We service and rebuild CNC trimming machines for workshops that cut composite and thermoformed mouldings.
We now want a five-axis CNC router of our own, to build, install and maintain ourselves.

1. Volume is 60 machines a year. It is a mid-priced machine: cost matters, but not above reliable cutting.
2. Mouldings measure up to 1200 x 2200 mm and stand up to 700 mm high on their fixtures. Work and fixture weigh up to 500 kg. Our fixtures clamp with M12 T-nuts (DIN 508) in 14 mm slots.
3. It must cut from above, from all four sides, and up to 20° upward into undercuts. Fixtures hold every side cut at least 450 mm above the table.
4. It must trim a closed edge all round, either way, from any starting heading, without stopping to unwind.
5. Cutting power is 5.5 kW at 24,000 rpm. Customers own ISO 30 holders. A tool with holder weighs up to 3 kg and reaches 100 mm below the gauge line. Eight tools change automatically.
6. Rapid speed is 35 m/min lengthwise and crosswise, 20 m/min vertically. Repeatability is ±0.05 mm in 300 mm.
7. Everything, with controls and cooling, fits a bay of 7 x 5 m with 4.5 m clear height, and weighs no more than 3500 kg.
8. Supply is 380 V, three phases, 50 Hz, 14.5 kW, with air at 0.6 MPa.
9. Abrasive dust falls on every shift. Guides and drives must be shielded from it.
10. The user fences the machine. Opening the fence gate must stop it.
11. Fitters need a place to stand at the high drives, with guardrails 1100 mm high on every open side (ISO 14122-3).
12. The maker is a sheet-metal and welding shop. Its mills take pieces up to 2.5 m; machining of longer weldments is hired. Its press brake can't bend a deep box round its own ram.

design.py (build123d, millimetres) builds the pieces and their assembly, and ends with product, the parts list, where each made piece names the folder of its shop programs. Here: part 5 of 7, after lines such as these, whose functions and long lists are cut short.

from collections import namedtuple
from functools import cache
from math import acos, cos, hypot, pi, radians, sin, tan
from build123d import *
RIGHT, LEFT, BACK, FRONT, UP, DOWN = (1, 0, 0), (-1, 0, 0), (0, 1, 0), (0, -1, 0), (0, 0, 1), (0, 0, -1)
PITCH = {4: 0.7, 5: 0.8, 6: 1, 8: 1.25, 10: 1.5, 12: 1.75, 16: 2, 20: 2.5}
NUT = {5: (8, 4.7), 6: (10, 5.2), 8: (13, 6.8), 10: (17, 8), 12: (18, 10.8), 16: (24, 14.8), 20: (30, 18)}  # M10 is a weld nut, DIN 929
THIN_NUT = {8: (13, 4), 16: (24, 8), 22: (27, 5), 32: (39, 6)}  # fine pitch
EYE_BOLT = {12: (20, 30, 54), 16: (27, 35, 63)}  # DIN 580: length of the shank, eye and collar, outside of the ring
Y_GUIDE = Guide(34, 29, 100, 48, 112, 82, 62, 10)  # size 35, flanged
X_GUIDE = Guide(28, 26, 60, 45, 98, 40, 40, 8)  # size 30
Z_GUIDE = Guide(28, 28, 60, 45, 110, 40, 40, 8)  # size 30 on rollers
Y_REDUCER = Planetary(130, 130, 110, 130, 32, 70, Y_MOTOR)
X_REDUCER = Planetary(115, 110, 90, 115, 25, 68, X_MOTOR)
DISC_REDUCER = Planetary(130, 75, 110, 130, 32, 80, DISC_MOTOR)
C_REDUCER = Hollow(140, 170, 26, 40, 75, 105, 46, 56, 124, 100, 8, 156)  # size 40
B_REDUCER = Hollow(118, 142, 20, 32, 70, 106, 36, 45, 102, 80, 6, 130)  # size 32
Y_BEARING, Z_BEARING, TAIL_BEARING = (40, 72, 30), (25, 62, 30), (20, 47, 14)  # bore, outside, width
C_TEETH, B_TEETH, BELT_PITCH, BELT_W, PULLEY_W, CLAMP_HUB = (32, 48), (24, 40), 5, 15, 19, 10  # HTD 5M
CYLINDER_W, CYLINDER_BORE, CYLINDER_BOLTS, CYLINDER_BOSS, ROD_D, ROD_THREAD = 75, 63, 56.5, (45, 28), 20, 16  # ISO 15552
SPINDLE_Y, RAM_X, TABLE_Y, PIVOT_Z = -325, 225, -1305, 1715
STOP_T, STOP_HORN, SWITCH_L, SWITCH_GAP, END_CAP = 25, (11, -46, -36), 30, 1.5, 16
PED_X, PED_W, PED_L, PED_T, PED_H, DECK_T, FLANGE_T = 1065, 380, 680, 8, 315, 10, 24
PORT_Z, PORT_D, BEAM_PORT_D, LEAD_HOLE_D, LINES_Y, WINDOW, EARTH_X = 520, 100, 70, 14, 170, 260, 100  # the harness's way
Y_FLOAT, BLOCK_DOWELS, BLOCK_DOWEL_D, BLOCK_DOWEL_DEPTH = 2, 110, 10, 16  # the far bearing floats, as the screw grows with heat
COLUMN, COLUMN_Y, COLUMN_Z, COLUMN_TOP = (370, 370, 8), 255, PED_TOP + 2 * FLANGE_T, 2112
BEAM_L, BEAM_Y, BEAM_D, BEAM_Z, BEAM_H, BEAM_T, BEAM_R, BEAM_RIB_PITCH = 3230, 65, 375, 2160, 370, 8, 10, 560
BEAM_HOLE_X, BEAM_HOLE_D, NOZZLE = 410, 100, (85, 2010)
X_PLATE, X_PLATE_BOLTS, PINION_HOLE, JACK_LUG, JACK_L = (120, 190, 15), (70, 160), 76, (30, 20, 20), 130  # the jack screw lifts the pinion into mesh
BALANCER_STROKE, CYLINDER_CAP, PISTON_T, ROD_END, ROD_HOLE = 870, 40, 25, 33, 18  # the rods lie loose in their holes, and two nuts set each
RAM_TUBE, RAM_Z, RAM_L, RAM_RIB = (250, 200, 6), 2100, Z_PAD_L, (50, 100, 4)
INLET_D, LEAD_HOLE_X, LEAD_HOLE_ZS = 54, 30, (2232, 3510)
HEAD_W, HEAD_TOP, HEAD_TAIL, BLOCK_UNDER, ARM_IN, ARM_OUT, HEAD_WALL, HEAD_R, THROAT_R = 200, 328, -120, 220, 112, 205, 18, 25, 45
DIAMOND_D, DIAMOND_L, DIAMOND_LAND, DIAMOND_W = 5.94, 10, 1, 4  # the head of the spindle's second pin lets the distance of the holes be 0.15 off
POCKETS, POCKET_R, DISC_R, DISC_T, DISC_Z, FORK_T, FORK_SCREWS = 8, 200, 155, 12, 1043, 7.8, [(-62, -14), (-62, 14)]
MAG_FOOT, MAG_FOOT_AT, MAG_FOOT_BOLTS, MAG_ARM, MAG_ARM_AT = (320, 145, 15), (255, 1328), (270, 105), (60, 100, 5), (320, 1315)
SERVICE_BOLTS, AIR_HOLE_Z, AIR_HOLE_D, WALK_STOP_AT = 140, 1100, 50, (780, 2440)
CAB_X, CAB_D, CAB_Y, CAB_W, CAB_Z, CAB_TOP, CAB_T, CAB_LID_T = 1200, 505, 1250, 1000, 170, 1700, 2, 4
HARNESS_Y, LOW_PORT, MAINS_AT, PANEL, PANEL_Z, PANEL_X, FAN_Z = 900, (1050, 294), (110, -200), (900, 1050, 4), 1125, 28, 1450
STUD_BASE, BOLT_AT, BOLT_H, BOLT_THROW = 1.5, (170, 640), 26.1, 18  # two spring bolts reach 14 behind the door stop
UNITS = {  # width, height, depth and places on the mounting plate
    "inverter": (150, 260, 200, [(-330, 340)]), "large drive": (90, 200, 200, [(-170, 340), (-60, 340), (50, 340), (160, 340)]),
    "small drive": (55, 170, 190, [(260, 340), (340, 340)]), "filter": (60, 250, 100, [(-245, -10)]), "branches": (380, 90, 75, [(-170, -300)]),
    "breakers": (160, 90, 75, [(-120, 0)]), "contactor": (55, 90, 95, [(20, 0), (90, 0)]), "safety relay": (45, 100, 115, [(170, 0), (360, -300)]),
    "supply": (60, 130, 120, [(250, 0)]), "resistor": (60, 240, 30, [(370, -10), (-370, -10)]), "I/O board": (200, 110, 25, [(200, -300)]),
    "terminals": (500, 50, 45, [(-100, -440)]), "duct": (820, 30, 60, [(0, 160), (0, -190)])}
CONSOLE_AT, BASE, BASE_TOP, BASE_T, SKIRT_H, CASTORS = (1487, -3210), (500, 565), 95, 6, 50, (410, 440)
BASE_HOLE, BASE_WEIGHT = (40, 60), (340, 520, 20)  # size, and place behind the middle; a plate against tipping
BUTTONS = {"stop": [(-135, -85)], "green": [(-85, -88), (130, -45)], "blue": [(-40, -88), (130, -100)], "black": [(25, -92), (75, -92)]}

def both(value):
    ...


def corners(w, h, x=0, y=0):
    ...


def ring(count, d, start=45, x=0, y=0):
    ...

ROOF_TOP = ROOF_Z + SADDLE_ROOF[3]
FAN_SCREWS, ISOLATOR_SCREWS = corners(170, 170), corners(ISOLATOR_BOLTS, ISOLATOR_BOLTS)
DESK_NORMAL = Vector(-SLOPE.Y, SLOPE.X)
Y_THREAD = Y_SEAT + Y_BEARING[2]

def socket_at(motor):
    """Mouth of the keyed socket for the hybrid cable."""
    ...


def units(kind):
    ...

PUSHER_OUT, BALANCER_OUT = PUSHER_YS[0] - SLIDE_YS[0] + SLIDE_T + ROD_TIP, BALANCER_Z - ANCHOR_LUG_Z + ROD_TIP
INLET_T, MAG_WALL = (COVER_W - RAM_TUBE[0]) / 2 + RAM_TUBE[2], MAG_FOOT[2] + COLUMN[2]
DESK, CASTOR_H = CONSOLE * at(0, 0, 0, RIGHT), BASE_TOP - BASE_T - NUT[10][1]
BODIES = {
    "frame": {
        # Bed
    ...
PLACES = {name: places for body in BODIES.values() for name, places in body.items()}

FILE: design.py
# A bought part that serves in several places is one piece of the list: its name, and its uses
USES = {
    "Foot nut": ("Foot nut", "Foot lock nut"),
    "Cabinet foot nut": ("Cabinet foot nut", "Cabinet lock nut", "Eye nut"),
    "Guard screw": ("Guard screw", "Tray screw"),
    "Sensor screw": ("Sensor screw", "Flag screw"),
    "Rail screw": ("Y rail screw", "X rail screw", "Z rail screw", "Magazine rail screw"),
    "Carriage screw": ("X carriage screw", "Slide screw"),
    "Motor screw": ("Y motor screw", "X motor screw", "Z motor screw", "Disc motor screw"),
    "Stop screw": ("Stop screw", "Z stop screw"),
    "Limit switch": ("Limit switch", "Z limit switch"),
    "Switch nut": ("Switch nut", "Z switch nut", "Home nut", "Blow pipe nut"),
    "Block bolt": ("Block bolt", "Bracket bolt", "End screw"),
    "Block dowel": ("Block dowel", "Bracket dowel"),
    "Column bolt": ("Column bolt", "Beam bolt"),
    "Column dowel": ("Column dowel", "Beam dowel"),
    "Cover screw": ("Cover screw", "Cap screw", "Bellows end screw", "Hatch screw"),
    "Service screw": ("Service screw", "Regulator screw"),
    "Rod nut": ("Balancer nut", "Pusher nut"),
    "Plate washer": ("C pillar washer", "Z pillar washer", "X plate washer"),
    "Oil manifold": ("Table manifold", "Saddle manifold"),
    "Manifold screw": ("Table manifold screw", "Saddle manifold screw"),
    "Y chain screw": ("Y chain foot screw", "Y chain top screw"),
    "X chain screw": ("X chain foot screw", "X chain top screw"),
    "Z chain screw": ("Z chain rear screw", "Z chain front screw"),
    "Z chain nut": ("Z chain rear nut", "Z chain front nut"),
    "Clinch nut": ("Fan nut", "Desk nut"),
    "Desk screw": ("Desk screw", "Fan screw"),
    "Earth stud": ("Cabinet stud", "Door stud"),
    "Earth lock washer": ("Earth lock washer", "Door lock washer"),
    "Earth lug": ("Earth lug", "Door earth lug"),
    "Earth nut": ("Earth nut", "Door earth nut"),
}


# ---- Materials, finishes and what is bought

STEEL, SHEET, TURNING = "mild steel S235", "steel DC01", "steel C45"
ALUMINIUM, PROFILE, ACETAL = "aluminium 6061-T6", "aluminium 6063-T6", "acetal (POM)"
WHITE, ORANGE, YELLOW, GREY, DARK, BLACK = "#ececec paint", "#e8691f paint", "#e3c338 paint", "#b4b6b8 paint", "#4a4c4e paint", "#141414 paint"
BRIGHT, BLACKENED, ALUMINIUM_BARE = "steel", "blackened steel", "aluminium"
BLACK_PLASTIC, CHAIN_BLACK, RUBBER, CLOTH = "black plastic", "#262626 plastic", "black rubber", "black fabric"
C_UNIT, B_UNIT = (f"hollow strain wave reducer size {size}, 100:1, with output bearing and seals" for size in (40, 32))
SPINDLE = "water-cooled spindle motor 380 V 5.5 kW 24000 rpm, ISO 30, with tool clamp, release cylinder and sensors"
MAIN_HANDLE, HINGE, DOOR_BOLT = "padlockable rotary handle with detents, red on yellow", "weld-on hinge 60 with loose pin", "weld-on spring bolt 8 x 100"
COOLER, CONTROL = "water chiller 230 V 600 W with flow switch", "five-axis controller 24 V with 12 inch screen"


def made(material, finish, folder=None):
    return {"folder": folder, "material": material, "finish": finish}


def standard(name):
    return {"bought": name}


def bought(name, grams, finish=BRIGHT, threads=(), material="steel C45"):
    return {"bought": name, "grams": grams, "finish": finish, "material": material, "threads": list(threads)}


def male(d, z0, z1, pitch=None):
    return [{"male": True, "d": d, "pitch": pitch or PITCH[d], "from": [0, 0, z0], "to": [0, 0, z1]}]


def female(d, points, z0, z1, pitch=None):
    return [{"male": False, "d": d, "pitch": pitch or PITCH[d], "from": [x, y, z0], "to": [x, y, z1]} for x, y in points]


def carriage_threads(guide):
    return female(guide.screw, corners(guide.along, guide.across), guide.height, guide.height - guide.screw - 6)


def case_threads(unit):
    return female(8, ring(4, unit.circle), 0, -20) + female(unit.motor.screw, ring(4, unit.motor.circle), -unit.length, 18 - unit.length)


def button(name, colour):
    return bought(name, 45, f"{colour} plastic", male(22, -12, 0, 1), "PA6 V0")


def open_grommet(d, t):
    return bought(f"open grommet {d} for a wall of {t:g}", round(d * (t + 6) / 50, 1), RUBBER, material="rubber")


def panel_nut(d, grams):
    return bought(f"thin nut M{d}x1.5", grams, BRIGHT, female(d, [(0, 0)], 0, THIN_NUT[d][1], 1.5))


def timing_pulley(teeth, grams, hub="clamp bush"):
    return bought(f"timing pulley HTD 5M, {teeth} teeth, with {hub}", grams, ALUMINIUM_BARE, material=ALUMINIUM)


ENTRY_SEAL = bought("split multi-cable entry seal 100", 70, RUBBER, material="EPDM rubber")
LIMIT_SWITCH = bought("inductive limit switch M8 x 30, 24 V, 2 mm range", 11, BRIGHT, male(8, -SWITCH_L, 0, 1))
EARTH_STUD, LOCK_WASHER = bought("flanged weld stud M6x10, for earth", 4, BRIGHT, male(6, 0, 10)), bought("serrated lock washer DIN 6798 A6.4", 0.5)
EARTH_LUG = bought("ring lug DIN 46234 6-10 for the earth wire", 5, material="copper")
HOLDER = bought("tool holder ISO 30 with ER32 collet clamp and pull stud", 650)
CUTTER = bought("carbide-tipped router cutter 12 x 84", 65)

PIECES = {
    "Girder": made(STEEL, WHITE),
    "Girder cap": made(STEEL, WHITE),
    "Foot strut": made(STEEL, WHITE),
    "Cross tube": made(STEEL, WHITE),
    "Tie tube": made(STEEL, WHITE),
    "Front brace": made(STEEL, WHITE),
    "Rear brace": made(STEEL, WHITE),
    "Pedestal half": made(STEEL, WHITE),
    "Pedestal front": made(STEEL, WHITE),
    "Pedestal back": made(STEEL, WHITE),
    "Pedestal web": made(STEEL, WHITE),
    "Pedestal deck": made(STEEL, WHITE),
    "Pedestal top": made(STEEL, WHITE),
    "Foot bracket": made(STEEL, WHITE),
    "Levelling foot": bought("levelling foot M20", 900, DARK, male(20, 22, 100)),
    "Foot nut": standard("ISO4032 M20"),
    "Mount pad": made(STEEL, WHITE),
    "Tray bracket": made(STEEL, WHITE),
    "Tray end": made(STEEL, WHITE),
    "Setter plate": made(STEEL, WHITE),
    "Setter arm": made(STEEL, WHITE),
    "Setter cap": made(STEEL, WHITE),
    "Setter screw": standard("ISO4762 M8x20"),
    "Tool setter": bought("tool length sensor 24 V", 70),
    "Sensor screw": standard("ISO7380 M4x10"),
    "Y pad": made(STEEL, BRIGHT),
    "Y rail": bought("linear guide size 35, 4500 long", 28300),
    "Rail screw": standard("ISO4762 M8x30"),
    "Stop block": made(STEEL, BLACKENED),
    "Stop screw": standard("ISO4762 M10x35"),
    "Buffer": bought("cellular polyurethane stud buffer 50 x 50, M10, 100 J", 70, RUBBER, male(10, -15, 0), "TPU"),
    "Limit switch": LIMIT_SWITCH,
    "Switch nut": standard("ISO4035 M8x1"),
    "Screw bed": made(STEEL, WHITE),
    "Block dowel": standard("ISO2338 10x30"),
    "Bearing block": made(STEEL, BLACKENED),
    "Block bolt": standard("ISO4762 M12x80"),
    "Y buffer": bought("cellular polyurethane ring buffer 80 x 56 x 50, 150 J", 80, RUBBER, material="TPU"),
    "Y outer ring": bought("paired angular-contact bearing 40TAC72", 380),
    "Y bearing cover": made(TURNING, BLACKENED),
    "Y float cover": made(TURNING, BLACKENED),
    "Y cover screw": standard("ISO4762 M6x25"),
    "Y motor bracket": made(STEEL, BLACKENED),
    "Y reducer": bought("planetary reducer 130, 4:1, with clamp hub", 5500, BLACK, case_threads(Y_REDUCER)),
    "Y reducer screw": standard("ISO4762 M8x45"),
    "Y stator": bought("servo motor 400 V 3 kW 9.55 Nm with absolute encoder", 9500, BLACK),
    "Motor screw": standard("ISO4762 M8x25"),
    "Trough": made(STEEL, WHITE),
    "Y chain screw": standard("ISO7380 M5x8"),
    "Column foot": made(STEEL, WHITE),
    "Left column": made(STEEL, WHITE),
    "Right column": made(STEEL, WHITE),
    "Toe gusset": made(STEEL, WHITE),
    "Heel gusset": made(STEEL, WHITE),
    "Knee gusset": made(STEEL, WHITE),
    "Column cap": made(STEEL, WHITE),
    "Column dowel": standard("ISO2338 12x40"),
    "Column bolt": standard("ISO4762 M16x45"),
    "Beam seat": made(STEEL, WHITE),
    "Beam front": made(STEEL, WHITE),
    "Beam back": made(STEEL, WHITE),
    "Beam rib": made(STEEL, WHITE),
    "Beam end": made(STEEL, WHITE),
    "X pad": made(STEEL, BRIGHT),
    "Rack pad": made(STEEL, BRIGHT),
    "Buffer lug": made(STEEL, WHITE),
    "X rail": bought("linear guide size 30, 2900 long", 13000),
    "Rack": bought("rack and pinion set, ground, module 2, 30 teeth, with shrink disc clamp", 9950, BLACKENED),
    "Rack screw": standard("ISO4762 M6x30"),
    "Bellows end": made(STEEL, BLACK),
    "Beam eye": bought("eye bolt DIN 580 M16", 280, BRIGHT, male(16, -EYE_BOLT[16][0], 0)),
    "Beam eye nut": standard("ISO4032 M16"),
    "Hatch": made(STEEL, WHITE),
    "Beam inlet grommet": open_grommet(BEAM_PORT_D, BEAM_T),
    "Beam outlet grommet": open_grommet(BEAM_HOLE_D, BEAM_T),
    "Beam lead grommet": open_grommet(LEAD_HOLE_D, BEAM_T),
    "Column grommet": open_grommet(AIR_HOLE_D, COLUMN[2]),
    "Air coupling": bought("self-closing air coupling", 90, WHITE, male(12, -8, 0)),
    "Valve block": bought("solenoid valve block 24 V, 5 stations", 1600, GREY),
    "Dump valve": bought("monitored safety exhaust valve 24 V with soft start", 900, GREY),
    "Air set": bought("air filter and regulator with pressure switch", 1100, GREY),
    "Oil pump": bought("metering oil pump 24 V with level switch", 2600, GREY),
    "Stop box": bought("push button box, one hole 22", 150, YELLOW, female(22, [(0, 0)], 60, 48, 1), "ABS V0"),
    "Service screw": standard("ISO4762 M6x12"),
    "Magazine foot": made(STEEL, WHITE),
    "Magazine bolt": standard("ISO4762 M8x25"),
    "Magazine grommet": open_grommet(AIR_HOLE_D, MAG_WALL),
    "Magazine arm": made(STEEL, WHITE),
    "Arm gusset": made(STEEL, WHITE),
    "Magazine plate": made(STEEL, WHITE),
    "Magazine rail": bought("linear guide size 30, 520 long", 2300),
    "Pusher": bought("air cylinder 63 x 300 with rod lock and reed switches", 4200, WHITE),
    "Pusher screw": standard("ISO4762 M6x90"),
    "Front guard base": made(STEEL, YELLOW),
    "Rear guard base": made(STEEL, YELLOW),
    "Guard rib": made(STEEL, YELLOW),
    "Front guard rail": made(STEEL, YELLOW),
    "Rear guard rail": made(STEEL, YELLOW),
    "Front guard rod": made(STEEL, YELLOW),
    "Rear guard rod": made(STEEL, YELLOW),
    "Guard flange": made(STEEL, YELLOW),
    "Guard screw": standard("ISO4762 M8x18"),
    "Hanger": made(STEEL, WHITE),
    "Bearer": made(STEEL, WHITE),
    "Platform edge": made(STEEL, WHITE),
    "Walkway": made(STEEL, WHITE),
    "Toe plate": made(STEEL, WHITE),
    "Corner post": made(STEEL, YELLOW),
    "Middle post": made(STEEL, YELLOW),
    "Top rail": made(STEEL, YELLOW),
    "Knee rail": made(STEEL, YELLOW),
    "Low rail": made(STEEL, YELLOW),
    "End rail": made(STEEL, YELLOW),
    "Long stile": made(STEEL, YELLOW),
    "Short stile": made(STEEL, YELLOW),
    "Handrail": made(STEEL, YELLOW),
    "Handrail post": made(STEEL, YELLOW),
    "Rung": made(STEEL, YELLOW),
    "Ladder stay": made(STEEL, WHITE),

    "Stay screw": standard("ISO4762 M8x16"),
    "Plinth": made(STEEL, WHITE),
    "Cabinet foot": bought("levelling foot M12", 250, DARK, male(12, 22, 85)),
    "Cabinet foot nut": standard("ISO4032 M12"),
    "Cabinet floor": made(STEEL, WHITE),
    "Cabinet shell": made(SHEET, WHITE),
    "Mounting plate": made(STEEL, GREY),
    "Door frame": made(SHEET, WHITE),
    "Cabinet roof": made(STEEL, WHITE),
    "Lifting eye": bought("eye bolt DIN 580 M12", 180, BRIGHT, male(12, -20, 0)),
    "Door stop": made(SHEET, WHITE),
    "Mullion": made(STEEL, WHITE),
    "Door gasket": bought("self-adhesive EPDM foam gasket strip 20 x 6", 130, RUBBER, material="EPDM foam"),
    "Hinge leaf": bought(HINGE, 35, WHITE),
    "Hinge pin": bought(HINGE, 10),
    "Gland plate": made(SHEET, DARK),
    "Gland plate screw": standard("ISO7380 M5x12"),
    "Gland plate nut": standard("ISO4032 M5"),
    "Small grommet": bought("membrane grommet 32", 6, RUBBER, material="rubber"),
    "Large grommet": bought("membrane grommet 50", 12, RUBBER, material="rubber"),
    "Mains gland": bought("cable gland M32 with strain relief", 35, GREY, male(32, -12, 0, 1.5), "PA6"),
    "Gland nut": panel_nut(32, 24),
    "Port grommet": ENTRY_SEAL,
    "Low port grommet": ENTRY_SEAL,
    "Pedestal grommet": open_grommet(PORT_D, PED_T),
    "Earth stud": EARTH_STUD,
    "Earth lock washer": LOCK_WASHER,
    "Earth lug": EARTH_LUG,
    "Earth nut": standard("ISO4032 M6"),
    "Earth screw": standard("ISO4762 M6x12"),
    "Cabinet fan": bought("filter fan 24 V 12 W", 700, GREY, material="ABS V0"),
    "Outlet filter": bought("outlet filter 190", 250, GREY, material="ABS V0"),
    "Clinch nut": standard("CLINCH M4"),
    "Inverter": bought("spindle inverter 400 V 7.5 kW 17 A with cooling fan, brake chopper and safe stop 1", 4500, BLACK_PLASTIC, material="ABS V0"),
    "Large drive": bought("servo drive 400 V 3 kW, 28 A peak, with brake output, dynamic brake and safe stop 1", 2900, DARK, material="ABS V0"),
    "Small drive": bought("servo drive 400 V 1 kW, 10 A peak, with brake output, dynamic brake and safe stop 1", 1500, DARK, material="ABS V0"),
    "Mains filter": bought("mains filter 400 V 42 A", 1600),
    "Isolator": bought("main isolator switch 400 V 63 A for wall mounting", 600, GREY, female(4, ISOLATOR_SCREWS, -CAB_T, -CAB_T - 12), "PA6 V0"),
    "Isolator plate": bought(MAIN_HANDLE, 30, YELLOW, material="PA6 V0"),
    "Isolator screw": standard("ISO7380 M4x16"),
    "Gate socket": bought("panel socket M12, 8 poles, for the switch of the fence gate", 25, BRIGHT, male(16, -14, 0, 1.5)),
    "Socket nut": standard("ISO4035 M16x1.5"),
    "Breakers": bought("circuit breaker group 400 V 32 A", 1100, WHITE, material="PA6 V0"),
    "Branch breakers": bought("row of seven circuit breakers 400 V: 25 A, 4 x 16 A, 2 x 6 A", 2400, WHITE, material="PA6 V0"),
    "Contactor": bought("contactor 400 V 32 A, coil 24 V", 550, GREY, material="PA6 V0"),
    "Safety relay": bought("two-channel safety relay 24 V with instant and delayed contacts", 300, YELLOW, material="PA6 V0"),
    "Power supply": bought("power supply 400 V to 24 V 10 A", 1000),
    "Braking resistor": bought("braking resistor 50 ohm 500 W with thermostat", 900, ALUMINIUM_BARE, material=ALUMINIUM),
    "IO board": bought("I/O board 24 V, 32 inputs and 16 relay outputs", 350, "green plastic", material="FR4"),
    "Terminal strip": bought("terminal strip 6 mm2 with earth terminals", 1200, GREY, material="PA6 V0"),
    "Wiring duct": bought("wiring duct 30 x 60", 400, GREY, material="PVC"),
    "Panel screw": standard("ISO4762 M4x8"),
    "Chiller": bought(COOLER, 52000, WHITE),
    "Condenser": bought(COOLER, 4000, DARK),
    "Chiller fan": bought(COOLER, 4000, WHITE),
    "Chiller port": bought(COOLER, 200, DARK),
    "Chiller castor": bought(COOLER, 300, DARK),
    "Console base": made(STEEL, WHITE),
    "Base weight": made(STEEL, WHITE),
    "Castor nut": bought("weld nut DIN 929 M10", 9, WHITE, female(10, [(0, 0)], 0, NUT[10][1])),
    "Console castor": bought("braked castor 65, stem M10", 350, GREY, male(10, CASTOR_H, BASE_TOP)),
    "Console grommet": open_grommet(BASE_HOLE[0], BASE_T),
    "Stand side": made(SHEET, WHITE),
    "Stand front": made(SHEET, WHITE),
    "Stand back": made(SHEET, WHITE),
    "Stand plug": bought("blanking plug 18", 2, RUBBER, material="rubber"),
    "Desk belly": made(SHEET, WHITE),
    "Desk side": made(SHEET, WHITE),
    "Desk": made(SHEET, WHITE),
    "Controller": bought(CONTROL, 3200, DARK, material="ABS V0"),
    "Screen": bought(CONTROL, 300, "#3c3f42 plastic", material="glass"),
    "Keypad": bought("machine keypad 24 V", 1300, DARK, female(22, [p for spots in BUTTONS.values() for p in spots], 6, 0, 1), "ABS V0"),
    "Desk screw": standard("ISO7380 M4x10"),
    "Stop button": button("emergency stop switch 24 V, two channels", "red"),
    "Green button": button("push button 24 V, green", "green"),
    "Blue button": button("push button 24 V, blue", "blue"),
    "Selector": button("selector switch 24 V", "black"),
    "X chain screw": standard("ISO4762 M5x12"),
    "Y ball screw": bought("ball screw 50 x 50", 51000, BRIGHT, male(40, Y_THREAD, Y_THREAD + 28, 1.5) + male(40, -Y_THREAD - Y_FLOAT - 28, -Y_THREAD - Y_FLOAT, 1.5)),
    "Y inner ring": bought("paired angular-contact bearing 40TAC72", 170),
    "Y lock nut": bought("precision lock nut M40x1.5", 220, BLACKENED, female(40, [(0, 0)], 0, 24, 1.5)),
    "Y coupling": bought("disc coupling 80 with clamp hubs", 950, ALUMINIUM_BARE, material=ALUMINIUM),
    "Y reducer output": bought("planetary reducer 130, 4:1, with clamp hub", 2200),
    "Y reducer input": bought("planetary reducer 130, 4:1, with clamp hub", 500),
    "Y rotor": bought("servo motor 400 V 3 kW 9.55 Nm with absolute encoder", 4000),
    "Y carriage": bought("linear guide size 35, 4500 long", 1560, BRIGHT, carriage_threads(Y_GUIDE)),
    "Shoe": made(STEEL, WHITE),
    "Shoe screw": standard("ISO4762 M10x35"),
    "Sill": made(STEEL, WHITE),
    "Wiper plate": made(STEEL, WHITE),
    "Table cross tube": made(STEEL, WHITE),
    "Side tube": made(STEEL, WHITE),
    "Stringer": made(STEEL, WHITE),
    "End bar": made(STEEL, WHITE),
    "Nut plate": made(STEEL, WHITE),
    "Y nut bracket": made(STEEL, BLACKENED),
    "Nut bracket bolt": standard("ISO4762 M16x45"),
    "Y ball nut": bought("ball screw 50 x 50", 4300),
    "Y nut screw": standard("ISO4762 M10x35"),
    "Chain arm": made(STEEL, WHITE),
    "Y chain": {**bought("closed cable carrier 60 x 35, R55", 1500, CHAIN_BLACK, material="PA6"), "flexible": True},
    "Oil manifold": bought("oil metering manifold, 9 outlets, the spare ones plugged", 280, ALUMINIUM_BARE, material=ALUMINIUM),
    "Manifold screw": standard("ISO4762 M5x30"),
    "Plank": made(PROFILE, "#707275 anodised aluminium"),
    "Plank screw": standard("ISO10642 M6x25"),
    "End trim": made(SHEET, WHITE),
    "Side trim": made(SHEET, WHITE),
    "Trim screw": standard("ISO7380 M4x8"),
    "Front bellows": bought("folding bellows 1116 x 70, 40 folds, with stiffeners and sliders", 4500, CLOTH, material="fabric"),
    "Rear bellows": bought("folding bellows 1116 x 70, 85 folds, with stiffeners and sliders", 5500, CLOTH, material="fabric"),
    "X carriage": bought("linear guide size 30, 2900 long", 880, BRIGHT, carriage_threads(X_GUIDE)),
    "Saddle plate": made(STEEL, WHITE),
    "Carriage screw": standard("ISO4762 M8x25"),
    "Saddle roof": made(STEEL, WHITE),
    "Saddle rib": made(STEEL, WHITE),
    "Saddle tie": made(STEEL, WHITE),
    "Saddle bar": made(STEEL, WHITE),
    "Chain shelf": made(STEEL, WHITE),
    "Chain box": made(STEEL, WHITE),
    "Balancer shelf": made(STEEL, WHITE),
    "Shelf gusset": made(STEEL, WHITE),
    "Balancer": bought("air cylinder 63 x 870 with extended rod and vent silencer", 5400, ALUMINIUM_BARE, female(8, corners(CYLINDER_BOLTS, CYLINDER_BOLTS), 0, 18), ALUMINIUM),
    "Balancer screw": standard("ISO4762 M8x35"),
    "Receiver": bought("air receiver 10 L, 11 bar, with relief valve and drain", 5000, GREY),
    "Receiver screw": standard("ISO4762 M8x20"),
    "Regulator": bought("air regulator with check valve", 450, GREY),
    "Z spacer": made(STEEL, WHITE),
    "Z carriage": bought("roller linear guide size 30, 1386 long", 900, BRIGHT, carriage_threads(Z_GUIDE)),
    "Z carriage screw": standard("ISO4762 M8x70"),
    "Z nut bracket": made(STEEL, BLACKENED),
    "Z bracket bolt": standard("ISO4762 M12x45"),
    "Z ball nut": bought("ball screw 32 x 10", 1100),
    "Z nut screw": standard("ISO4762 M8x30"),
    "X motor plate": made(STEEL, WHITE),
    "X plate screw": standard("ISO4762 M8x35"),
    "Jack lug": made(STEEL, WHITE),
    "Jack screw": standard(f"ISO4017 M8x{JACK_L}"),
    "Jack nut": standard("ISO4032 M8"),
    "X reducer": bought("planetary reducer 115, 15:1, 3 arc minutes, with clamp hub", 4600, BLACK, case_threads(X_REDUCER)),
    "X reducer screw": standard("ISO4762 M8x20"),
    "X stator": bought("servo motor 400 V 1.5 kW 4.8 Nm with absolute encoder", 5200, BLACK),
    "Beam bellows": bought("folding bellows 480 x 96, 54 folds, with stiffeners and sliders", 2200, CLOTH, material="fabric"),
    "X chain": {**bought("closed cable carrier 100 x 60, R140", 6500, CHAIN_BLACK, material="PA6"), "flexible": True},
    "Z chain": {**bought("closed cable carrier 100 x 60, R245", 3600, CHAIN_BLACK, material="PA6"), "flexible": True},
    "Z chain screw": standard("ISO7380 M5x16"),
    "Z chain nut": standard("ISO4032 M5"),
    "Pinion": bought("rack and pinion set, ground, module 2, 30 teeth, with shrink disc clamp", 560, BLACKENED),
    "X reducer output": bought("planetary reducer 115, 15:1, 3 arc minutes, with clamp hub", 1800),
    "X reducer input": bought("planetary reducer 115, 15:1, 3 arc minutes, with clamp hub", 450),
    "X rotor": bought("servo motor 400 V 1.5 kW 4.8 Nm with absolute encoder", 2200),
    "Ram tube": made(STEEL, WHITE),
    "Ram rib": made(STEEL, WHITE),
    "Z pad": made(STEEL, BRIGHT),
    "Ram foot": made(STEEL, ORANGE),
    "Ram head": made(STEEL, WHITE),
    "Tail plate": made(STEEL, WHITE),
    "Cover lug": made(STEEL, WHITE),
    "Anchor pad": made(STEEL, WHITE),
    "Z rail": bought("roller linear guide size 30, 1386 long", 6200),
    "Z stop block": made(STEEL, BLACKENED),
    "Z buffer": bought("stud buffer 20 x 19, M6", 12, RUBBER, male(6, -8, 0), "TPU"),
    "Tail outer ring": standard("BEARING 6204"),
    "Cartridge": made(TURNING, BLACKENED),
    "Cartridge screw": standard("ISO4762 M8x30"),
    "Z outer ring": bought("paired angular-contact bearing 25TAC62", 350),
    "Z bearing cover": made(TURNING, BLACKENED),
    "Z cover screw": standard("ISO4762 M5x16"),
    "Z pillar": made(ALUMINIUM, ALUMINIUM_BARE),
    "Z motor plate": made(ALUMINIUM, ALUMINIUM_BARE),
    "Z pillar screw": standard("ISO4762 M8x150"),
    "Z stator": bought("servo motor 400 V 1.8 kW 5.7 Nm with brake and absolute encoder", 7500, BLACK),
    "C plate": made(STEEL, BLACKENED),
    "C plate dowel": standard("ISO2338 12x30"),
    "C plate screw": standard("ISO4762 M10x35"),
    "C reducer": bought(C_UNIT, 3900),
    "C reducer screw": standard("ISO4762 M6x30"),
    "C pillar": made(ALUMINIUM, ALUMINIUM_BARE),
    "C motor plate": made(ALUMINIUM, ALUMINIUM_BARE),
    "Plate washer": standard("ISO7089 M8"),
    "C pillar screw": standard("ISO4762 M8x110"),
    "C stator": bought("servo motor 400 V 750 W 2.39 Nm with multi-turn absolute encoder", 2000, BLACK),
    "C motor screw": standard("ISO4762 M5x16"),
    "C belt": bought("toothed belt HTD 350-5M-15", 20, RUBBER, material="rubber"),
    "Ram cover": made(SHEET, ORANGE),
    "Chain bracket": made(STEEL, ORANGE),
    "Cover screw": standard("ISO7380 M6x12"),
    "Ram grommet": open_grommet(INLET_D, INLET_T),
    "Ram lead grommet": open_grommet(LEAD_HOLE_D, RAM_TUBE[2]),
    "Cap hood": made(SHEET, ORANGE),
    "Cap side": made(SHEET, ORANGE),
    "Cap back": made(SHEET, ORANGE),
    "Anchor plate": made(STEEL, GREY),
    "Anchor lug": made(STEEL, GREY),
    "Anchor screw": standard("ISO4762 M8x18"),
    "Balancer rod": bought("air cylinder 63 x 870 with extended rod and vent silencer", 4000, BRIGHT, male(ROD_THREAD, -BALANCER_OUT, ROD_END - BALANCER_OUT, 1.5)),
    "Rod nut": standard("ISO4035 M16x1.5"),
    "Z ball screw": bought("ball screw 32 x 10", 6800, BRIGHT, male(25, Z_BEARING[2], Z_BEARING[2] + 22, 1.5)),
    "Tail inner ring": standard("BEARING 6204"),
    "Z inner ring": bought("paired angular-contact bearing 25TAC62", 130),
    "Z lock nut": bought("precision lock nut M25x1.5", 90, BLACKENED, female(25, [(0, 0)], 0, 18, 1.5)),
    "Z coupling": bought("disc coupling 56 with clamp hubs", 350, ALUMINIUM_BARE, material=ALUMINIUM),
    "Z rotor": bought("servo motor 400 V 1.8 kW 5.7 Nm with brake and absolute encoder", 3000),
    "C wave generator": bought(C_UNIT, 1500),
    "C pulley": timing_pulley(C_TEETH[1], 170, "slit clamp hub"),
    "C rotor": bought("servo motor 400 V 750 W 2.39 Nm with multi-turn absolute encoder", 800),
    "C motor pulley": timing_pulley(C_TEETH[0], 85),
    "C output": bought(C_UNIT, 2300, BRIGHT, female(8, ring(8, C_REDUCER.circle, 22.5), 0, 18)),
    "C sleeve": made(ACETAL, "white plastic"),
    "Head arm": made("aluminium A356", ORANGE),
    "Head screw": standard("ISO4762 M8x45"),
    "Line bush": bought("split rubber multi-cable strain relief insert 45 x 20", 29, RUBBER, material="rubber"),
    "Hand hole plug": bought("snap-in blanking cap 124", 40, BLACK_PLASTIC, material="HDPE"),
    "B reducer": bought(B_UNIT, 2100),
    "B reducer screw": standard("ISO4762 M6x25"),
    "B motor plate": made(ALUMINIUM, ALUMINIUM_BARE),
    "B plate washer": standard("ISO7089 M6"),
    "B plate screw": standard("ISO4762 M6x20"),
    "B stator": bought("servo motor 400 V 400 W 1.27 Nm with brake and multi-turn absolute encoder", 1300, BLACK),
    "B motor screw": standard("ISO4762 M4x12"),
    "B belt": bought("toothed belt HTD 700-5M-15", 40, RUBBER, material="rubber"),
    "Head cover": made(ALUMINIUM, ORANGE),
    "Head cover screw": standard("ISO4762 M5x30"),
    "Name plate": made("aluminium 5052-H32", ALUMINIUM_BARE),
    "Home bracket": made(STEEL, WHITE),
    "Home screw": standard("ISO4762 M4x12"),
    "Home switch": bought("inductive home switch M8 x 30, 24 V, 2 mm range", 11, BRIGHT, male(8, -SWITCH_L, 0, 1)),
    "B wave generator": bought(B_UNIT, 800),
    "B pulley": timing_pulley(B_TEETH[1], 120, "slit clamp hub"),
    "B rotor": bought("servo motor 400 V 400 W 1.27 Nm with brake and multi-turn absolute encoder", 450),
    "B motor pulley": timing_pulley(B_TEETH[0], 45),
    "B output": bought(B_UNIT, 1200, BRIGHT, female(6, ring(8, B_REDUCER.circle, 22.5), 0, 18)),
    "B sleeve": made(ACETAL, "white plastic"),
    "Spindle mount": made(ALUMINIUM, ALUMINIUM_BARE),
    "Mount screw": standard("ISO4762 M6x20"),
    "Spindle dowel": standard("ISO2338 6x20"),
    "Spindle diamond pin": bought(f"hardened diamond locating pin with collar, shank 6 r6, head {DIAMOND_D} x {DIAMOND_L}", 4.2),
    "Home flag": made(STEEL, WHITE),
    "Spindle body": bought(SPINDLE, 8500, BLACK),
    "Release cylinder": bought(SPINDLE, 2000, ALUMINIUM_BARE),
    "Spindle nose": bought(SPINDLE, 1500),
    "Spindle screw": standard("ISO4762 M8x30"),
    "Spindle shaft": bought(SPINDLE, 3500),
    "Tool holder": HOLDER,
    "Cutter": CUTTER,
    "Magazine carriage": bought("linear guide size 30, 520 long", 880, BRIGHT, carriage_threads(X_GUIDE)),
    "Slide plate": made(STEEL, WHITE),
    "Slide link": made(STEEL, WHITE),
    "Pusher rod": bought("air cylinder 63 x 300 with rod lock and reed switches", 1200, BRIGHT, male(ROD_THREAD, -PUSHER_OUT, ROD_END - PUSHER_OUT, 1.5)),
    "Slide shelf": made(STEEL, WHITE),
    "Slide gusset": made(STEEL, WHITE),
    "Disc reducer": bought("planetary reducer 130, 10:1, with clamp hub", 3400, BRIGHT, case_threads(DISC_REDUCER)),
    "Disc reducer screw": standard("ISO4762 M8x30"),
    "Disc stator": bought("servo motor 400 V 850 W 5.4 Nm with absolute encoder", 4600, BLACK),
    "Drum lid": made(STEEL, ORANGE),
    "Drum": made(SHEET, ORANGE),
    "Drum screw": standard("ISO7380 M5x12"),
    "Blow pipe": bought("air blow nozzle with bendable pipe 10", 160, WHITE, male(8, -11, 0, 1)),
    "Disc reducer output": bought("planetary reducer 130, 10:1, with clamp hub", 1300, BRIGHT, female(12, [(0, 0)], DISC_REDUCER.shaft_l, DISC_REDUCER.shaft_l - 30)),
    "Key": bought("parallel key DIN 6885 B 10 x 8 x 45", 28),
    "Hub": made(TURNING, BLACKENED),
    "Hub screw": standard("ISO4026 M8x14"),
    "Key screw": standard("ISO4026 M8x10"),
    "End washer": made(STEEL, BLACKENED),
    "Disc": made(ALUMINIUM, ALUMINIUM_BARE),
    "Disc screw": standard("ISO4762 M8x20"),
    "Fork": bought("tool fork ISO 30", 25, "white plastic", material=ACETAL),
    "Fork screw": standard("ISO4762 M6x16"),
    "Stored holder": HOLDER,
    "Stored cutter": CUTTER,
    "Disc reducer input": bought("planetary reducer 130, 10:1, with clamp hub", 400),
    "Disc rotor": bought("servo motor 400 V 850 W 5.4 Nm with absolute encoder", 2000),
    "Isolator knob": bought(MAIN_HANDLE, 45, "red plastic", material="PA6 V0"),
    "Left door": made(SHEET, WHITE),
    "Door plug": bought("blanking plug 18", 2, GREY, material="rubber"),
    "Bolt case": bought(DOOR_BOLT, 60, WHITE),
    "Right door": made(SHEET, WHITE),
    "Door handle": bought("key-locked swing handle with cam", 90, BLACK_PLASTIC, male(22, -14, 0, 1.5), "PA6"),
    "Handle nut": panel_nut(22, 10),
    "Door cam": bought("key-locked swing handle with cam", 115),
    "Spring bolt": bought(DOOR_BOLT, 45),
    "Door leaf": bought(HINGE, 20, WHITE),
}
for name, piece in PIECES.items():
    if "folder" in piece:
        piece["folder"] = piece["folder"] or name.lower().replace(" ", "_")


# ---- Joins and order of assembly

PIECE_OF = {use: name for name in PIECES for use in USES.get(name, [name])}
COPY_NAMES = {}
for name in PIECES:
    serial = 1
    for use in USES.get(name, [name]):
        COPY_NAMES[use] = [f"{name}-{serial + k}" for k in range(len(PLACES[use]))]
        serial += len(PLACES[use])


def in_every_use(name):
    return [place for use in USES[name] for place in PLACES[use]]


def copies(*names):
    return [copy for name in names for copy in COPY_NAMES[name]]


def share(name, k, count=2):
    """The k-th of count equal shares of a piece's copies."""
    every = copies(name)
    return every[k * len(every) // count:(k + 1) * len(every) // count]


COPIES_ON = {body: copies(*pieces) for body, pieces in BODIES.items() if not body.startswith("each")}
COPIES_ON.update({"lower bolt": ["Spring bolt-1"], "upper bolt": ["Spring bolt-2"]})
for k, body in enumerate(("left door", "right door")):
    COPIES_ON[body] += [copy for name in BODIES["each door"] for copy in share(name, k)]
PLACE_OF = dict(zip(copies(*PLACES), (place for places in PLACES.values() for place in places)))


def heading(place, way):
    return (place * Pos(*way)).position - place.position


def numbers(vector, digits=2):
    return [round(value, digits) + 0.0 for value in vector]


def fit(what, way=None, travel=100, own=UP, singly=False):
    """Steps that put a piece's copies on: all from one way, or each along an axis of its own."""
    steps = {}
    for copy in copies(what) if isinstance(what, str) else what:
        source = numbers(way or heading(PLACE_OF[copy], own), 4)
        steps.setdefault(copy if singly else tuple(source), {"put": [], "from": source, "travel": travel})["put"].append(copy)
    return list(steps.values())


def screws(*names, then=None):
    """Screws go in along their axes; then is the move that brings them before their holes, if that way isn't open."""
    steps = [step for name in names for step in fit(name, travel=int(PIECES[PIECE_OF[name]]["bought"].rsplit("x")[-1]) + (20 if then else 10))]
    return [{"put": step["put"], "path": [numbers(Vector(step["from"]) * step["travel"]), list(then)]} for step in steps] if then else steps


def unit(way, travel, *names):
    return [{"put": copies(*names), "from": list(way), "travel": travel}]


def built_aside(name, steps, way, travel=300):
    return [{"group": name, "steps": steps}, {"put": [f"@{name}"], "from": list(way), "travel": travel}]


def looped(name):
    """An endless belt is laid over its pulleys while the motor's plate is slack; the plate is then drawn back and screwed down."""
    return [{"put": copies(name), "in_place": "wound"}]


def in_step(how, *pairs):
    """Joins the copies of two pieces one to one, or all of the first to a single second."""
    return [[a, b, how] for first, second in pairs for a, b in zip(copies(first), copies(second) * len(PLACES[first]))]


# What is welded to what, wherever the two meet. Bed, columns, beam, table, saddle and ram are stress-relieved after welding, and
# each has all its pads and flanges milled in one set-up on a portal mill; here each pad and flange has a program of its own
WELDS = {
    "Girder": ["Girder cap", "Foot strut", "Cross tube", "Tie tube", "Front brace", "Rear brace", "Foot bracket", "Y pad", "Screw bed", "Mount pad"], "Cross tube": ["Trough"],
    "Pedestal half": ["Pedestal half", "Tie tube", "Front brace", "Rear brace", "Foot bracket", "Pedestal web", "Pedestal deck", "Pedestal top"],
    "Pedestal front": ["Pedestal back", "Pedestal deck", "Pedestal top"], "Pedestal back": ["Pedestal deck", "Pedestal top"],
    "Tray end": ["Tray bracket"], "Setter arm": ["Setter plate", "Setter cap"],
    "Sill": ["Shoe", "Wiper plate", "Table cross tube"], "Table cross tube": ["Side tube", "Stringer", "Nut plate", "Chain arm"], "End bar": ["Side tube", "Stringer"],
    **{column: ["Column foot", "Column cap", "Toe gusset", "Heel gusset", "Knee gusset"] for column in ("Left column", "Right column")},
    "Column foot": ["Toe gusset", "Heel gusset"], "Column cap": ["Knee gusset"],
    "Beam front": ["Beam back", "Beam rib", "Beam end", "Beam seat", "X pad", "Rack pad", "Buffer lug"], "Beam back": ["Beam end", "Beam seat", "Hanger", "End rail"],
    "Bearer": ["Hanger", "Platform edge", "Walkway"], "Walkway": ["Hanger", "Platform edge", "Toe plate"],
    "Platform edge": ["Corner post", "Middle post"], "Low rail": ["Corner post", "Middle post", "End rail"],
    "Saddle plate": ["Saddle roof", "Saddle rib", "Z spacer", "Saddle tie", "Saddle bar", "Jack lug", "Balancer shelf", "Shelf gusset"], "Saddle tie": ["Z spacer"],
    "Saddle rib": ["Saddle roof", "Chain shelf"], "Saddle roof": ["Chain box"], "Balancer shelf": ["Shelf gusset"],
    "Ram tube": ["Ram rib", "Ram foot", "Ram head", "Cover lug", "Anchor pad"], "Ram rib": ["Z pad", "Tail plate", "Ram head"],
    "Ram cover": ["Chain bracket"], "Cap side": ["Cap hood", "Cap back"], "Anchor plate": ["Anchor lug"],
    "Magazine arm": ["Magazine foot", "Magazine plate", "Arm gusset"], "Magazine plate": ["Arm gusset"],
    "Slide plate": ["Slide link", "Slide shelf", "Slide gusset"], "Slide shelf": ["Slide gusset"], "Drum lid": ["Drum"],
    "Guard rib": [f"{end} guard {piece}" for end in ("Front", "Rear") for piece in ("base", "rail", "rod")], "Guard flange": ["Front guard base", "Rear guard base"],
    "Top rail": ["Corner post", "Middle post"], "Knee rail": ["Corner post", "Middle post"],
    "Rung": ["Long stile", "Short stile"], "Ladder stay": ["Long stile", "Short stile"], "Handrail": ["Long stile", "Handrail post"],
    "Cabinet shell": ["Cabinet floor", "Cabinet roof", "Door frame", "Mounting plate", "Cabinet stud"], "Cabinet floor": ["Plinth"], "Door frame": ["Hinge leaf"],
    "Door stop": ["Cabinet shell", "Cabinet floor", "Cabinet roof", "Mullion"],
    **{side: ["Door leaf", "Door stud", "Bolt case"] for side in ("Left door", "Right door")}, "Console base": ["Castor nut", "Base weight"],
    "Stand side": ["Console base", "Stand front", "Stand back", "Desk belly"], "Desk side": ["Desk", "Desk belly"],
}

JOINS = [
    *in_step("press", ("Tail inner ring", "Z ball screw"), ("C sleeve", "C output"), ("B sleeve", "B output"), ("Key", "Disc reducer output"),
             ("Fan nut", "Cabinet shell"), ("Desk nut", "Desk"), ("C plate dowel", "Ram foot"), ("Line bush", "Head arm"),
             ("Spindle dowel", "Spindle mount"), ("Spindle diamond pin", "Spindle mount")),
    # The dowels are m6 in H7 holes that are reamed through both flanges, once the bridge stands square; they go in first here
    *[[dowel, plate, "press"] for dowels, plates in (("Column dowel", "Pedestal top"), ("Beam dowel", "Column cap"), ("Block dowel", "Screw bed"))
      for k, plate in enumerate(copies(plates)) for dowel in share(dowels, k)],
    *[[dowel, "Screw bed-1", "press"] for dowel in copies("Bracket dowel")],
    # Hubs, bushes and the shrink disc have clamp screws of their own; the spindle's sprung drawbar holds the holder, and its collet the cutter.
    *in_step("clamp", ("Y coupling", "Y ball screw"), ("Y coupling", "Y reducer output"), ("Z coupling", "Z ball screw"), ("Z coupling", "Z rotor"),
             ("Pinion", "X reducer output"), ("Y reducer input", "Y rotor"), ("X reducer input", "X rotor"), ("Disc reducer input", "Disc rotor"),
             ("C pulley", "C wave generator"), ("C motor pulley", "C rotor"), ("B pulley", "B wave generator"), ("B motor pulley", "B rotor"),
             ("Tool holder", "Spindle shaft"), ("Tool holder", "Cutter"), ("Stored holder", "Stored cutter")),
    *[[holder, fork, "snap"] for holder, fork in zip(copies("Stored holder"), [f for k, f in enumerate(copies("Fork")) if k != POCKETS // 2])],
    *in_step("snap", ("Hand hole plug", "Head arm"), ("Stand plug", "Stand side"), ("Small grommet", "Gland plate"), ("Large grommet", "Gland plate"),
             ("Port grommet", "Cabinet shell"), ("Low port grommet", "Cabinet shell"), ("Door plug", "Left door"),
             ("Pedestal grommet", "Pedestal back"), ("Column grommet", "Right column"), ("Magazine grommet", "Right column"),
             ("Beam inlet grommet", "Beam front"), ("Beam outlet grommet", "Beam front"), ("Beam lead grommet", "Beam front"),
             ("Ram grommet", "Ram tube"), ("Ram lead grommet", "Ram tube"), ("Console grommet", "Console base")),
    *in_step("glue", ("Name plate", "Head cover"), ("Door gasket", "Door stop"), ("Y buffer", "Bearing block")),
    # The bellows' end frames hold by hook-and-loop tape, so that they pull off for service; only the tape is glued
    *[[bellows_copy, end, "glue"] for bellows_copy, ends in (
        ("Front bellows-1", ("Tray end-2", "Wiper plate-2")), ("Rear bellows-1", ("Tray end-1", "Wiper plate-1")),
        ("Beam bellows-1", ("Bellows end-2", "Saddle plate-1")), ("Beam bellows-2", ("Bellows end-1", "Saddle plate-1"))) for end in ends],
]


def stop_steps(names, ends):
    """Each block gets its switch and nut on the bench, and is then screwed down."""
    steps = []
    for k in ends:
        stop, switch, lock = ([copies(name)[k]] for name in names[:3])
        bolts = copies(names[3])[2 * k:2 * k + 2]
        bench = [*fit(stop), *fit(switch, own=DOWN), *fit(lock), *[step for name in names[4:] for step in fit([copies(name)[k]])]]
        steps += built_aside(stop[0].lower(), bench, numbers(heading(PLACE_OF[bolts[0]], UP)), 100) + fit(bolts, travel=45)
    return steps


def cylinder_steps(name, way, travel):
    inner, outer = copies(f"{name} nut")
    bench = [*unit(way, travel, name, f"{name} rod"), *fit([inner], own=DOWN)]
    return [*built_aside(name.lower(), bench, way, travel), *screws(f"{name} screw"), *fit([outer], travel=30)]


def column_steps(k, tube):
    return [*fit(share("Column foot", k)), *fit(tube), *fit(share("Toe gusset", k), FRONT), *fit(share("Heel gusset", k), BACK),
            *fit(share("Column cap", k)), *fit(share("Knee gusset", k), own=RIGHT)]


def guard_steps(end, k):
    out, front = both(1)[k], end == "Front"
    ribs, flanges = ([c for c in copies(name) if (PLACE_OF[c].position.Y < 0) == front and PLACE_OF[c].position.X * out > 0] for name in ("Guard rib", "Guard flange"))
    steps = [*fit(share(f"{end} guard base", k)), *fit(flanges, own=DOWN), *fit(ribs, (out, 0, 0)), *fit(share(f"{end} guard rail", k), UP), *fit(share(f"{end} guard rod", k), UP)]
    return built_aside(f"{end} guard {k + 1}", steps, (out, 0, 0))


def railing_steps(k):
    steps = [*fit(share("Middle post", k)), *fit(share("Knee rail", k), BACK), *fit(share("Corner post", k), own=RIGHT), *fit(share("Top rail", k), UP)]
    return built_aside(f"railing {k + 1}", steps, BACK)


STOPS = ("Stop block", "Limit switch", "Switch nut", "Stop screw")
Z_STOP_SET = [f"Z {name.lower()}" for name in (*STOPS, "Buffer")]

# Each screw in a guide, a drive or a moving body goes in with medium thread lock
BED_STEPS = [
    *fit(share("Girder", 1)), *fit("Cross tube", LEFT), *fit(share("Girder", 0), LEFT), *fit("Girder cap"), *fit(share("Foot strut", 0), LEFT, 200),
    *fit(share("Foot strut", 1), RIGHT, 200), *fit("Screw bed", UP, 200), *fit("Trough"), *fit("Tie tube"),
    *fit(copies("Pedestal half")[:4], UP, 400, singly=True), *fit("Pedestal web", UP, 400), *fit("Pedestal deck"), *fit(copies("Pedestal half")[4:], UP, 400, singly=True),
    *fit("Pedestal front", FRONT), *fit("Pedestal back", BACK), *fit("Pedestal top"), *fit("Front brace", UP, 600), *fit("Rear brace", UP, 600),
    *fit("Foot bracket", own=RIGHT), *fit("Mount pad"), *fit("Y pad", singly=True), *fit("Foot nut", DOWN), *fit("Levelling foot", DOWN), *fit("Foot lock nut"),
    *fit("Y rail"), *screws("Y rail screw"), *fit("Y carriage", FRONT, 2100), *stop_steps(STOPS, (0, 1)),
    *fit("Pedestal grommet"), *fit(share("Earth lock washer", 0)), *fit(share("Earth lug", 0)), *screws("Earth screw"), *fit("Block dowel"),
    *built_aside("Y screw", [
        *unit(UP, 100, "Y ball screw", "Y ball nut"), *fit("Y nut bracket", BACK, 3000), *screws("Y nut screw"),
        *fit("Y buffer", own=DOWN, travel=200), *fit("Bearing block", travel=200),
        *[step for k in range(2) for step in fit(share("Y outer ring", k) + share("Y inner ring", k), travel=200)],
        *fit("Y lock nut"), *fit("Y bearing cover"), *fit("Y float cover"), *screws("Y cover screw"), *fit("Y coupling")], UP),
    *screws("Block bolt"),
    *built_aside("Y drive", [
        *fit("Y motor bracket"), *unit(BACK, 100, "Y reducer", "Y reducer input", "Y reducer output"), *screws("Y reducer screw"),
        *unit(BACK, 100, "Y stator", "Y rotor"), *screws("Y motor screw")], BACK),
    *fit("Bracket dowel", DOWN, 40), *screws("Bracket bolt"), *fit("Y chain", UP), *screws("Y chain foot screw"),
]
# The machine skims its own planks flat, when it first runs
TABLE_STEPS = [
    *built_aside("table", [
        *fit(share("Table cross tube", 0, 8)), *fit("Sill", DOWN), *fit(copies("Table cross tube")[1:], UP), *fit("Shoe", DOWN), *fit("Wiper plate"),
        *fit("Nut plate", DOWN), *fit("Side tube", own=RIGHT), *fit("Stringer", UP), *fit("End bar"), *fit("Chain arm", DOWN),
        *fit("Table manifold"), *screws("Table manifold screw")], UP),
    *screws("Shoe screw", "Nut bracket bolt", "Y chain top screw"), *fit("Plank", UP, singly=True), *screws("Plank screw"), *fit("Side trim"), *fit("End trim"), *screws("Trim screw"),
]
BRIDGE_STEPS = [
    *fit("Column dowel"), *built_aside("left column", column_steps(0, "Left column"), UP), *built_aside("right column", column_steps(1, "Right column"), UP),
    *screws("Column bolt"), *fit("Beam dowel"),
    *built_aside("beam", [
        *fit("Beam front"), *fit("Beam rib", BACK, 400),
        *built_aside("beam back", [*fit("Beam back"), *fit("Beam eye"), *fit("Beam eye nut", travel=40)], BACK, 250), *fit("Beam end"), *fit("Beam seat", DOWN), *fit("X pad", singly=True),
        *fit("Rack pad"), *fit("Buffer lug", FRONT), *fit("Hanger", BACK), *fit("Bearer"), *fit("Platform edge", BACK), *fit("Walkway"), *fit("Toe plate"),
        *railing_steps(0), *railing_steps(1), *fit("Low rail", UP), *fit("End rail", UP),
        *fit("Beam inlet grommet"), *fit("Beam outlet grommet"), *fit("Beam lead grommet")], UP),
    *[step for k in range(2) for step in fit(share("Beam bolt", k), travel=1000)],
    *fit("X rail"), *screws("X rail screw"), *fit("Rack"), *screws("Rack screw"), *fit("X carriage", LEFT, 1800),
    *stop_steps(STOPS, (2, 3)), *fit("Buffer"), *fit("X chain", UP), *screws("X chain foot screw"),
]
RAM_STEPS = [
    *fit("Ram tube"), *fit("Ram rib", BACK), *fit("Tail plate", BACK, 150), *fit("Z pad"), *fit("Ram foot", DOWN), *fit("Ram head"), *fit("Cover lug"), *fit("Anchor pad"),
    *fit("Ram lead grommet"), *fit("Z rail"), *screws("Z rail screw"), *fit("Z carriage", DOWN, 700), *stop_steps(Z_STOP_SET, (0, 1)),
    *built_aside("saddle", [
        *fit("Saddle plate"), *fit("Saddle roof", BACK), *fit("Saddle rib", UP), *fit("Chain shelf", LEFT), *fit("Chain box", RIGHT), *fit("Balancer shelf", FRONT),
        *fit("Shelf gusset", FRONT), *fit("Z spacer"), *fit("Saddle tie"), *fit("Saddle bar", BACK), *fit("Jack lug", FRONT), *fit("Z nut bracket", FRONT), *screws("Z bracket bolt")], BACK),
    *screws("Z carriage screw"), *fit("Saddle manifold"), *screws("Saddle manifold screw"), *fit("Regulator"), *screws("Regulator screw"), *fit("Receiver", travel=300), *screws("Receiver screw"),
    *built_aside("Z screw", [*unit(UP, 100, "Z ball screw", "Z ball nut"), *unit(DOWN, 40, "Tail outer ring", "Tail inner ring")], UP, 1200),
    *screws("Z nut screw"), *fit("Cartridge"), *screws("Cartridge screw"),
    *unit(UP, 100, "Z outer ring", "Z inner ring"), *fit("Z lock nut"), *fit("Z bearing cover"), *screws("Z cover screw"), *fit("Z coupling"),
    *fit("Z pillar"), *fit("Z motor plate"), *fit("Z pillar washer"), *screws("Z pillar screw"), *unit(UP, 100, "Z stator", "Z rotor"), *screws("Z motor screw"),
]
# The X drive comes off from the front. The jack screw lifts it until the pinion just runs free over the whole rack, and the plate's screws then lock it
X_DRIVE_STEPS = [
    *built_aside("X drive", [*fit("X motor plate"), *unit(FRONT, 120, "X reducer", "X reducer input", "X reducer output"), *screws("X reducer screw"), *fit("Pinion", BACK)], FRONT, 100),
    *fit("X plate washer", travel=20), *screws("X plate screw"), *fit("Jack nut"), *screws("Jack screw"),
]
HEAD_STEPS = [
    *fit("C plate dowel", DOWN),
    *built_aside("C drive", [
        *fit("C plate"), *unit(UP, 100, "C reducer", "C wave generator", "C output"), *screws("C reducer screw"), *fit("C sleeve", DOWN, 120), *fit("C pulley"), *fit("C pillar"),
        *built_aside("C motor", [*fit("C motor plate"), *unit(UP, 60, "C stator", "C rotor"), *screws("C motor screw"), *fit("C motor pulley", DOWN)], UP, 100),
        *looped("C belt"), *fit("C pillar washer"), *screws("C pillar screw")], DOWN),
    *screws("C plate screw"),
    *built_aside("head", [
        *fit("Head arm"), *unit(LEFT, 120, "B reducer", "B wave generator", "B output"), *screws("B reducer screw"), *fit("B sleeve", LEFT, 120), *fit("B pulley")], DOWN, 100),
    *screws("Head screw"),
    *built_aside("B motor", [*fit("B motor plate"), *unit(LEFT, 60, "B stator", "B rotor"), *screws("B motor screw"), *fit("B motor pulley")], RIGHT, 200),
    *looped("B belt"), *fit("B plate washer"), *screws("B plate screw"), *fit("Line bush", DOWN, 40), *fit("Hand hole plug", DOWN, 40),
    *built_aside("mount", [*fit("Spindle mount"), *fit("Spindle dowel", LEFT), *fit("Spindle diamond pin", LEFT), *fit("Home flag"), *screws("Flag screw")], LEFT, 100), *screws("Mount screw"),
    *unit(LEFT, 100, "Spindle body", "Release cylinder", "Spindle nose", "Spindle shaft"), *screws("Spindle screw"), *fit("Tool holder", DOWN), *fit("Cutter", DOWN),
    *built_aside("home switch", [*fit("Home bracket"), *fit("Home switch", travel=40), *fit("Home nut", travel=30)], FRONT, 100), *screws("Home screw"),
    *fit("Head cover"), *screws("Head cover screw"), *fit("Name plate"),
]
COVER_STEPS = [
    *built_aside("ram cover", [*fit("Ram cover"), *fit("Chain bracket", RIGHT)], FRONT), *screws("Cover screw"), *fit("Ram grommet", travel=60),
    *built_aside("cap", [*fit("Cap hood"), *fit("Cap back", BACK), *fit(share("Cap side", 0), LEFT), *fit(share("Cap side", 1), RIGHT)], UP, 450), *screws("Cap screw"),
    *[step for k, way in enumerate((LEFT, RIGHT)) for step in built_aside(f"anchor {k + 1}", [*fit(share("Anchor plate", k)), *fit(share("Anchor lug", k), way)], way, 60)],
    *screws("Anchor screw"), *cylinder_steps("Balancer", UP, 700), *unit(FRONT, 100, "X stator", "X rotor"), *screws("X motor screw"),
    *screws("X chain top screw"), *fit("Z chain", UP), *fit("Z chain front nut", DOWN, 15), *fit("Z chain rear nut", DOWN, 15),
    *screws("Z chain front screw", "Z chain rear screw"),
    *fit("Bellows end", FRONT), *screws("Bellows end screw"), *fit("Beam bellows", FRONT, 110),
    *[step for k, way in enumerate((BACK, FRONT)) for step in built_aside(f"tray {k + 1}", [*fit(share("Tray end", k)), *fit(share("Tray bracket", k), DOWN)], way)],
    *screws("Tray screw"), *fit("Rear bellows", UP, 15), *fit("Front bellows", UP, 15),
]
MAGAZINE_STEPS = [
    *built_aside("magazine bracket", [*fit("Magazine foot"), *fit("Magazine arm"), *fit("Magazine plate"), *fit("Arm gusset", FRONT),
                                      *fit("Magazine rail"), *screws("Magazine rail screw", then=(0, 0, -200)), *fit("Magazine carriage", FRONT, 550)], RIGHT),
    *screws("Magazine bolt"), *fit("Magazine grommet", travel=60),
    *built_aside("slide", [*fit("Slide plate"), *fit("Slide shelf", DOWN), *fit("Slide gusset", UP), *fit("Slide link", FRONT)], FRONT, 700),
    {"put": copies("Slide screw"), "path": [[-250, 0, 0], [0, -700, 0]]},
    *cylinder_steps("Pusher", BACK, 100), *unit(UP, 120, "Disc reducer", "Disc reducer input", "Disc reducer output"),
    *screws("Disc reducer screw"), *unit(UP, 100, "Disc stator", "Disc rotor"), *fit("Disc motor screw", travel=250),
    *built_aside("drum", [*fit("Drum lid"), *fit("Drum", DOWN)], DOWN, 100), *screws("Drum screw"), *fit("Blow pipe", travel=30), *fit("Blow pipe nut"),
    *fit("Key", own=RIGHT, travel=30), *fit("Hub", DOWN), *fit("End washer"), *screws("End screw", "Hub screw"), *fit("Key screw", travel=30),
    *built_aside("disc", [*fit("Disc"), *fit("Fork"), *screws("Fork screw"), *fit("Stored holder", own=RIGHT), *fit("Stored cutter", DOWN)], DOWN, 250), *screws("Disc screw"),
]
FITTING_STEPS = [
    *built_aside("setter", [*fit("Setter plate"), *fit("Setter arm"), *fit("Setter cap"), *fit("Tool setter"), *screws("Sensor screw")], FRONT, 100), *screws("Setter screw"),
    *fit("Column grommet"), *fit("Air coupling"), *fit("Valve block"), *fit("Dump valve"), *fit("Air set"), *fit("Oil pump"), *fit("Stop box"),
    *screws("Service screw"), *fit(copies("Stop button")[1:]), *fit("Hatch", travel=20), *screws("Hatch screw"),
    *[step for end in ("Front", "Rear") for k in range(2) for step in guard_steps(end, k)],
    *screws("Guard screw"),
    *built_aside("ladder", [*fit("Long stile"), *fit("Rung"), *fit("Short stile", RIGHT), *fit("Handrail", UP), *fit("Handrail post", FRONT), *fit("Ladder stay", FRONT)], LEFT),
    *screws("Stay screw"),
]
# The frame is welded to the shell before painting, and the doors are hung on it open; here they go into it shut, and it goes on last
DOOR_STEPS = [
    *fit("Door frame"), *fit(copies("Left door", "Right door"), RIGHT), *unit(RIGHT, 100, "Hinge leaf", "Door leaf", "Hinge pin"),
    *unit(LEFT, 100, "Bolt case", "Spring bolt"), *fit("Door stud"), {"group": "door stop", "steps": [*fit("Door stop"), *fit("Mullion", LEFT), *fit("Door gasket")]},
    {"put": ["@door stop"], "from": list(LEFT), "travel": 100, "aside": {"Spring bolt-1": [0, 0, BOLT_THROW], "Spring bolt-2": [0, 0, -BOLT_THROW]}},
    *fit("Door lock washer"), *fit("Door earth lug"), *fit("Door earth nut"),
    *fit("Door plug"), *fit("Door handle"), *fit("Handle nut"), *fit("Door cam", own=DOWN),
]
FLOOR_STEPS = [
    *built_aside("cabinet", [
        *fit("Cabinet floor"), *fit("Plinth", DOWN), *fit("Cabinet shell"), *fit("Fan nut", travel=20), *fit("Cabinet stud"), *fit("Mounting plate", RIGHT, 500),
        *fit("Cabinet roof"), *fit(share("Cabinet lock nut", 0), LEFT), *fit(share("Cabinet lock nut", 1), RIGHT), *fit("Cabinet foot nut"), *fit("Cabinet foot", DOWN),
        *fit("Lifting eye"), *fit("Eye nut", travel=40), *fit("Mains gland"), *fit("Gland nut", travel=40), *fit("Port grommet"), *fit("Low port grommet"),
        *fit("Isolator", FRONT), *unit(BACK, 60, "Isolator plate", "Isolator knob"), *screws("Isolator screw"), *fit("Gate socket"), *fit("Socket nut"),
        *fit(share("Earth lock washer", 1)), *fit(share("Earth lug", 1)), *fit("Earth nut"),
        *[step for name in ("Inverter", "Large drive", "Small drive", "Mains filter", "Breakers", "Branch breakers", "Contactor", "Safety relay", "Power supply",
                            "Braking resistor", "IO board", "Terminal strip", "Wiring duct") for step in fit(name, travel=500)],
        *screws("Panel screw"), *fit("Gland plate"), *screws("Gland plate screw"), *fit("Gland plate nut", travel=20),
        *fit("Small grommet"), *fit("Large grommet"), *fit("Cabinet fan"), *fit("Outlet filter"), *screws("Fan screw"),
        *built_aside("front", DOOR_STEPS, RIGHT)], RIGHT),
    *unit(RIGHT, 300, "Chiller", "Condenser", "Chiller fan", "Chiller port", "Chiller castor"),
    *built_aside("console", [
        *fit("Console base"), *fit("Base weight", DOWN), *fit("Castor nut", DOWN), *fit("Console castor", DOWN), *fit("Console grommet"),
        *fit("Stand back", UP), *fit("Stand side", UP), *fit("Stand front", FRONT), *fit("Desk belly", UP),
        *fit(share("Desk side", 0), LEFT), *fit(share("Desk side", 1), RIGHT),
        *built_aside("desk", [*fit("Desk"), *fit("Desk nut", travel=20)], numbers((0, DESK_NORMAL.X, DESK_NORMAL.Y), 4), 100), *fit("Stand plug"),
        *fit(copies("Controller", "Screen")), *fit("Keypad"), *screws("Desk screw"),
        *fit(copies("Stop button")[:1]), *fit("Green button"), *fit("Blue button"), *fit("Selector")], RIGHT),
]

ORDER = [*BED_STEPS, *TABLE_STEPS, *BRIDGE_STEPS, *built_aside("saddle and ram", RAM_STEPS, FRONT, 500), *screws("X carriage screw"),
         *X_DRIVE_STEPS, *HEAD_STEPS, *COVER_STEPS, *MAGAZINE_STEPS, *FITTING_STEPS, *FLOOR_STEPS]


# ---- Harness; a way is a list of corners (body, point, bend radius)

def on(body, *points, r=0):
    return [(body, Vector(p), r) for p in points]


def end_at(body, place, point, way, lead=45):
    """The last two corners of a way: in front of a socket, and its mouth."""
    mouth = (place * Pos(*point)).position
    return on(body, mouth + heading(place, way) * lead, mouth)


def to_motor(body, place, motor, lead=45):
    return end_at(body, place, socket_at(motor), RIGHT, lead)


def to_switch(body, name, k, lead=17):
    return end_at(body, PLACES[name][k], (0, 0, -SWITCH_L), DOWN, lead)


def to_unit(kind, k=0, end=-1, across=0):
    w, h, d, _ = UNITS[kind]
    return end_at("frame", units(kind)[k], (across, end * 0.38 * h, d - 5), UP, LOOM_X - CAB_X - PANEL_X - d + 5)


def from_unit(kind, k=0, across=0):
    return to_unit(kind, k, -1, across)[::-1]


def from_service(name, x, h):
    return end_at("frame", PLACES[name][0], (x, h / 2, 30), BACK, 30)[::-1]


def cable(d, way, finish=RUBBER):
    """Its points are the ends of each bend."""
    through = [[way[0][0], numbers(way[0][1]), numbers((way[1][1] - way[0][1]).normalized(), 3)]]
    for (_, a, _), (body, p, r), (_, b, _) in zip(way, way[1:], way[2:]):
        old, new = (p - a).normalized(), (b - p).normalized()
        run = (r or 3 * d + 2) * tan(radians(old.get_angle(new) / 2))
        for point, along in ((p - old * run, old), (p + new * run, new)):
            if (point - Vector(through[-1][1])).length > 1:
                through.append([body, numbers(point), numbers(along, 3)])
    return {"d": d, "finish": finish, "through": through + [[way[-1][0], numbers(way[-1][1]), through[-1][2]]]}


LOOM_X, FLOOR_Z, CROSSING_X, RIB_EYE, HEAD_LOOM = CAB_X + 300, 25, RAM_X - 75, (40, ROOF_TOP + 40), (RAM_X + ARM_OUT + 23, PIVOT_Z + 272)
SLACK_Z, SUPPLY_X = MAG_FOOT_AT[1] + 200, PED_X + 95  # top of the loop that lets the magazine slide; way of the air hose
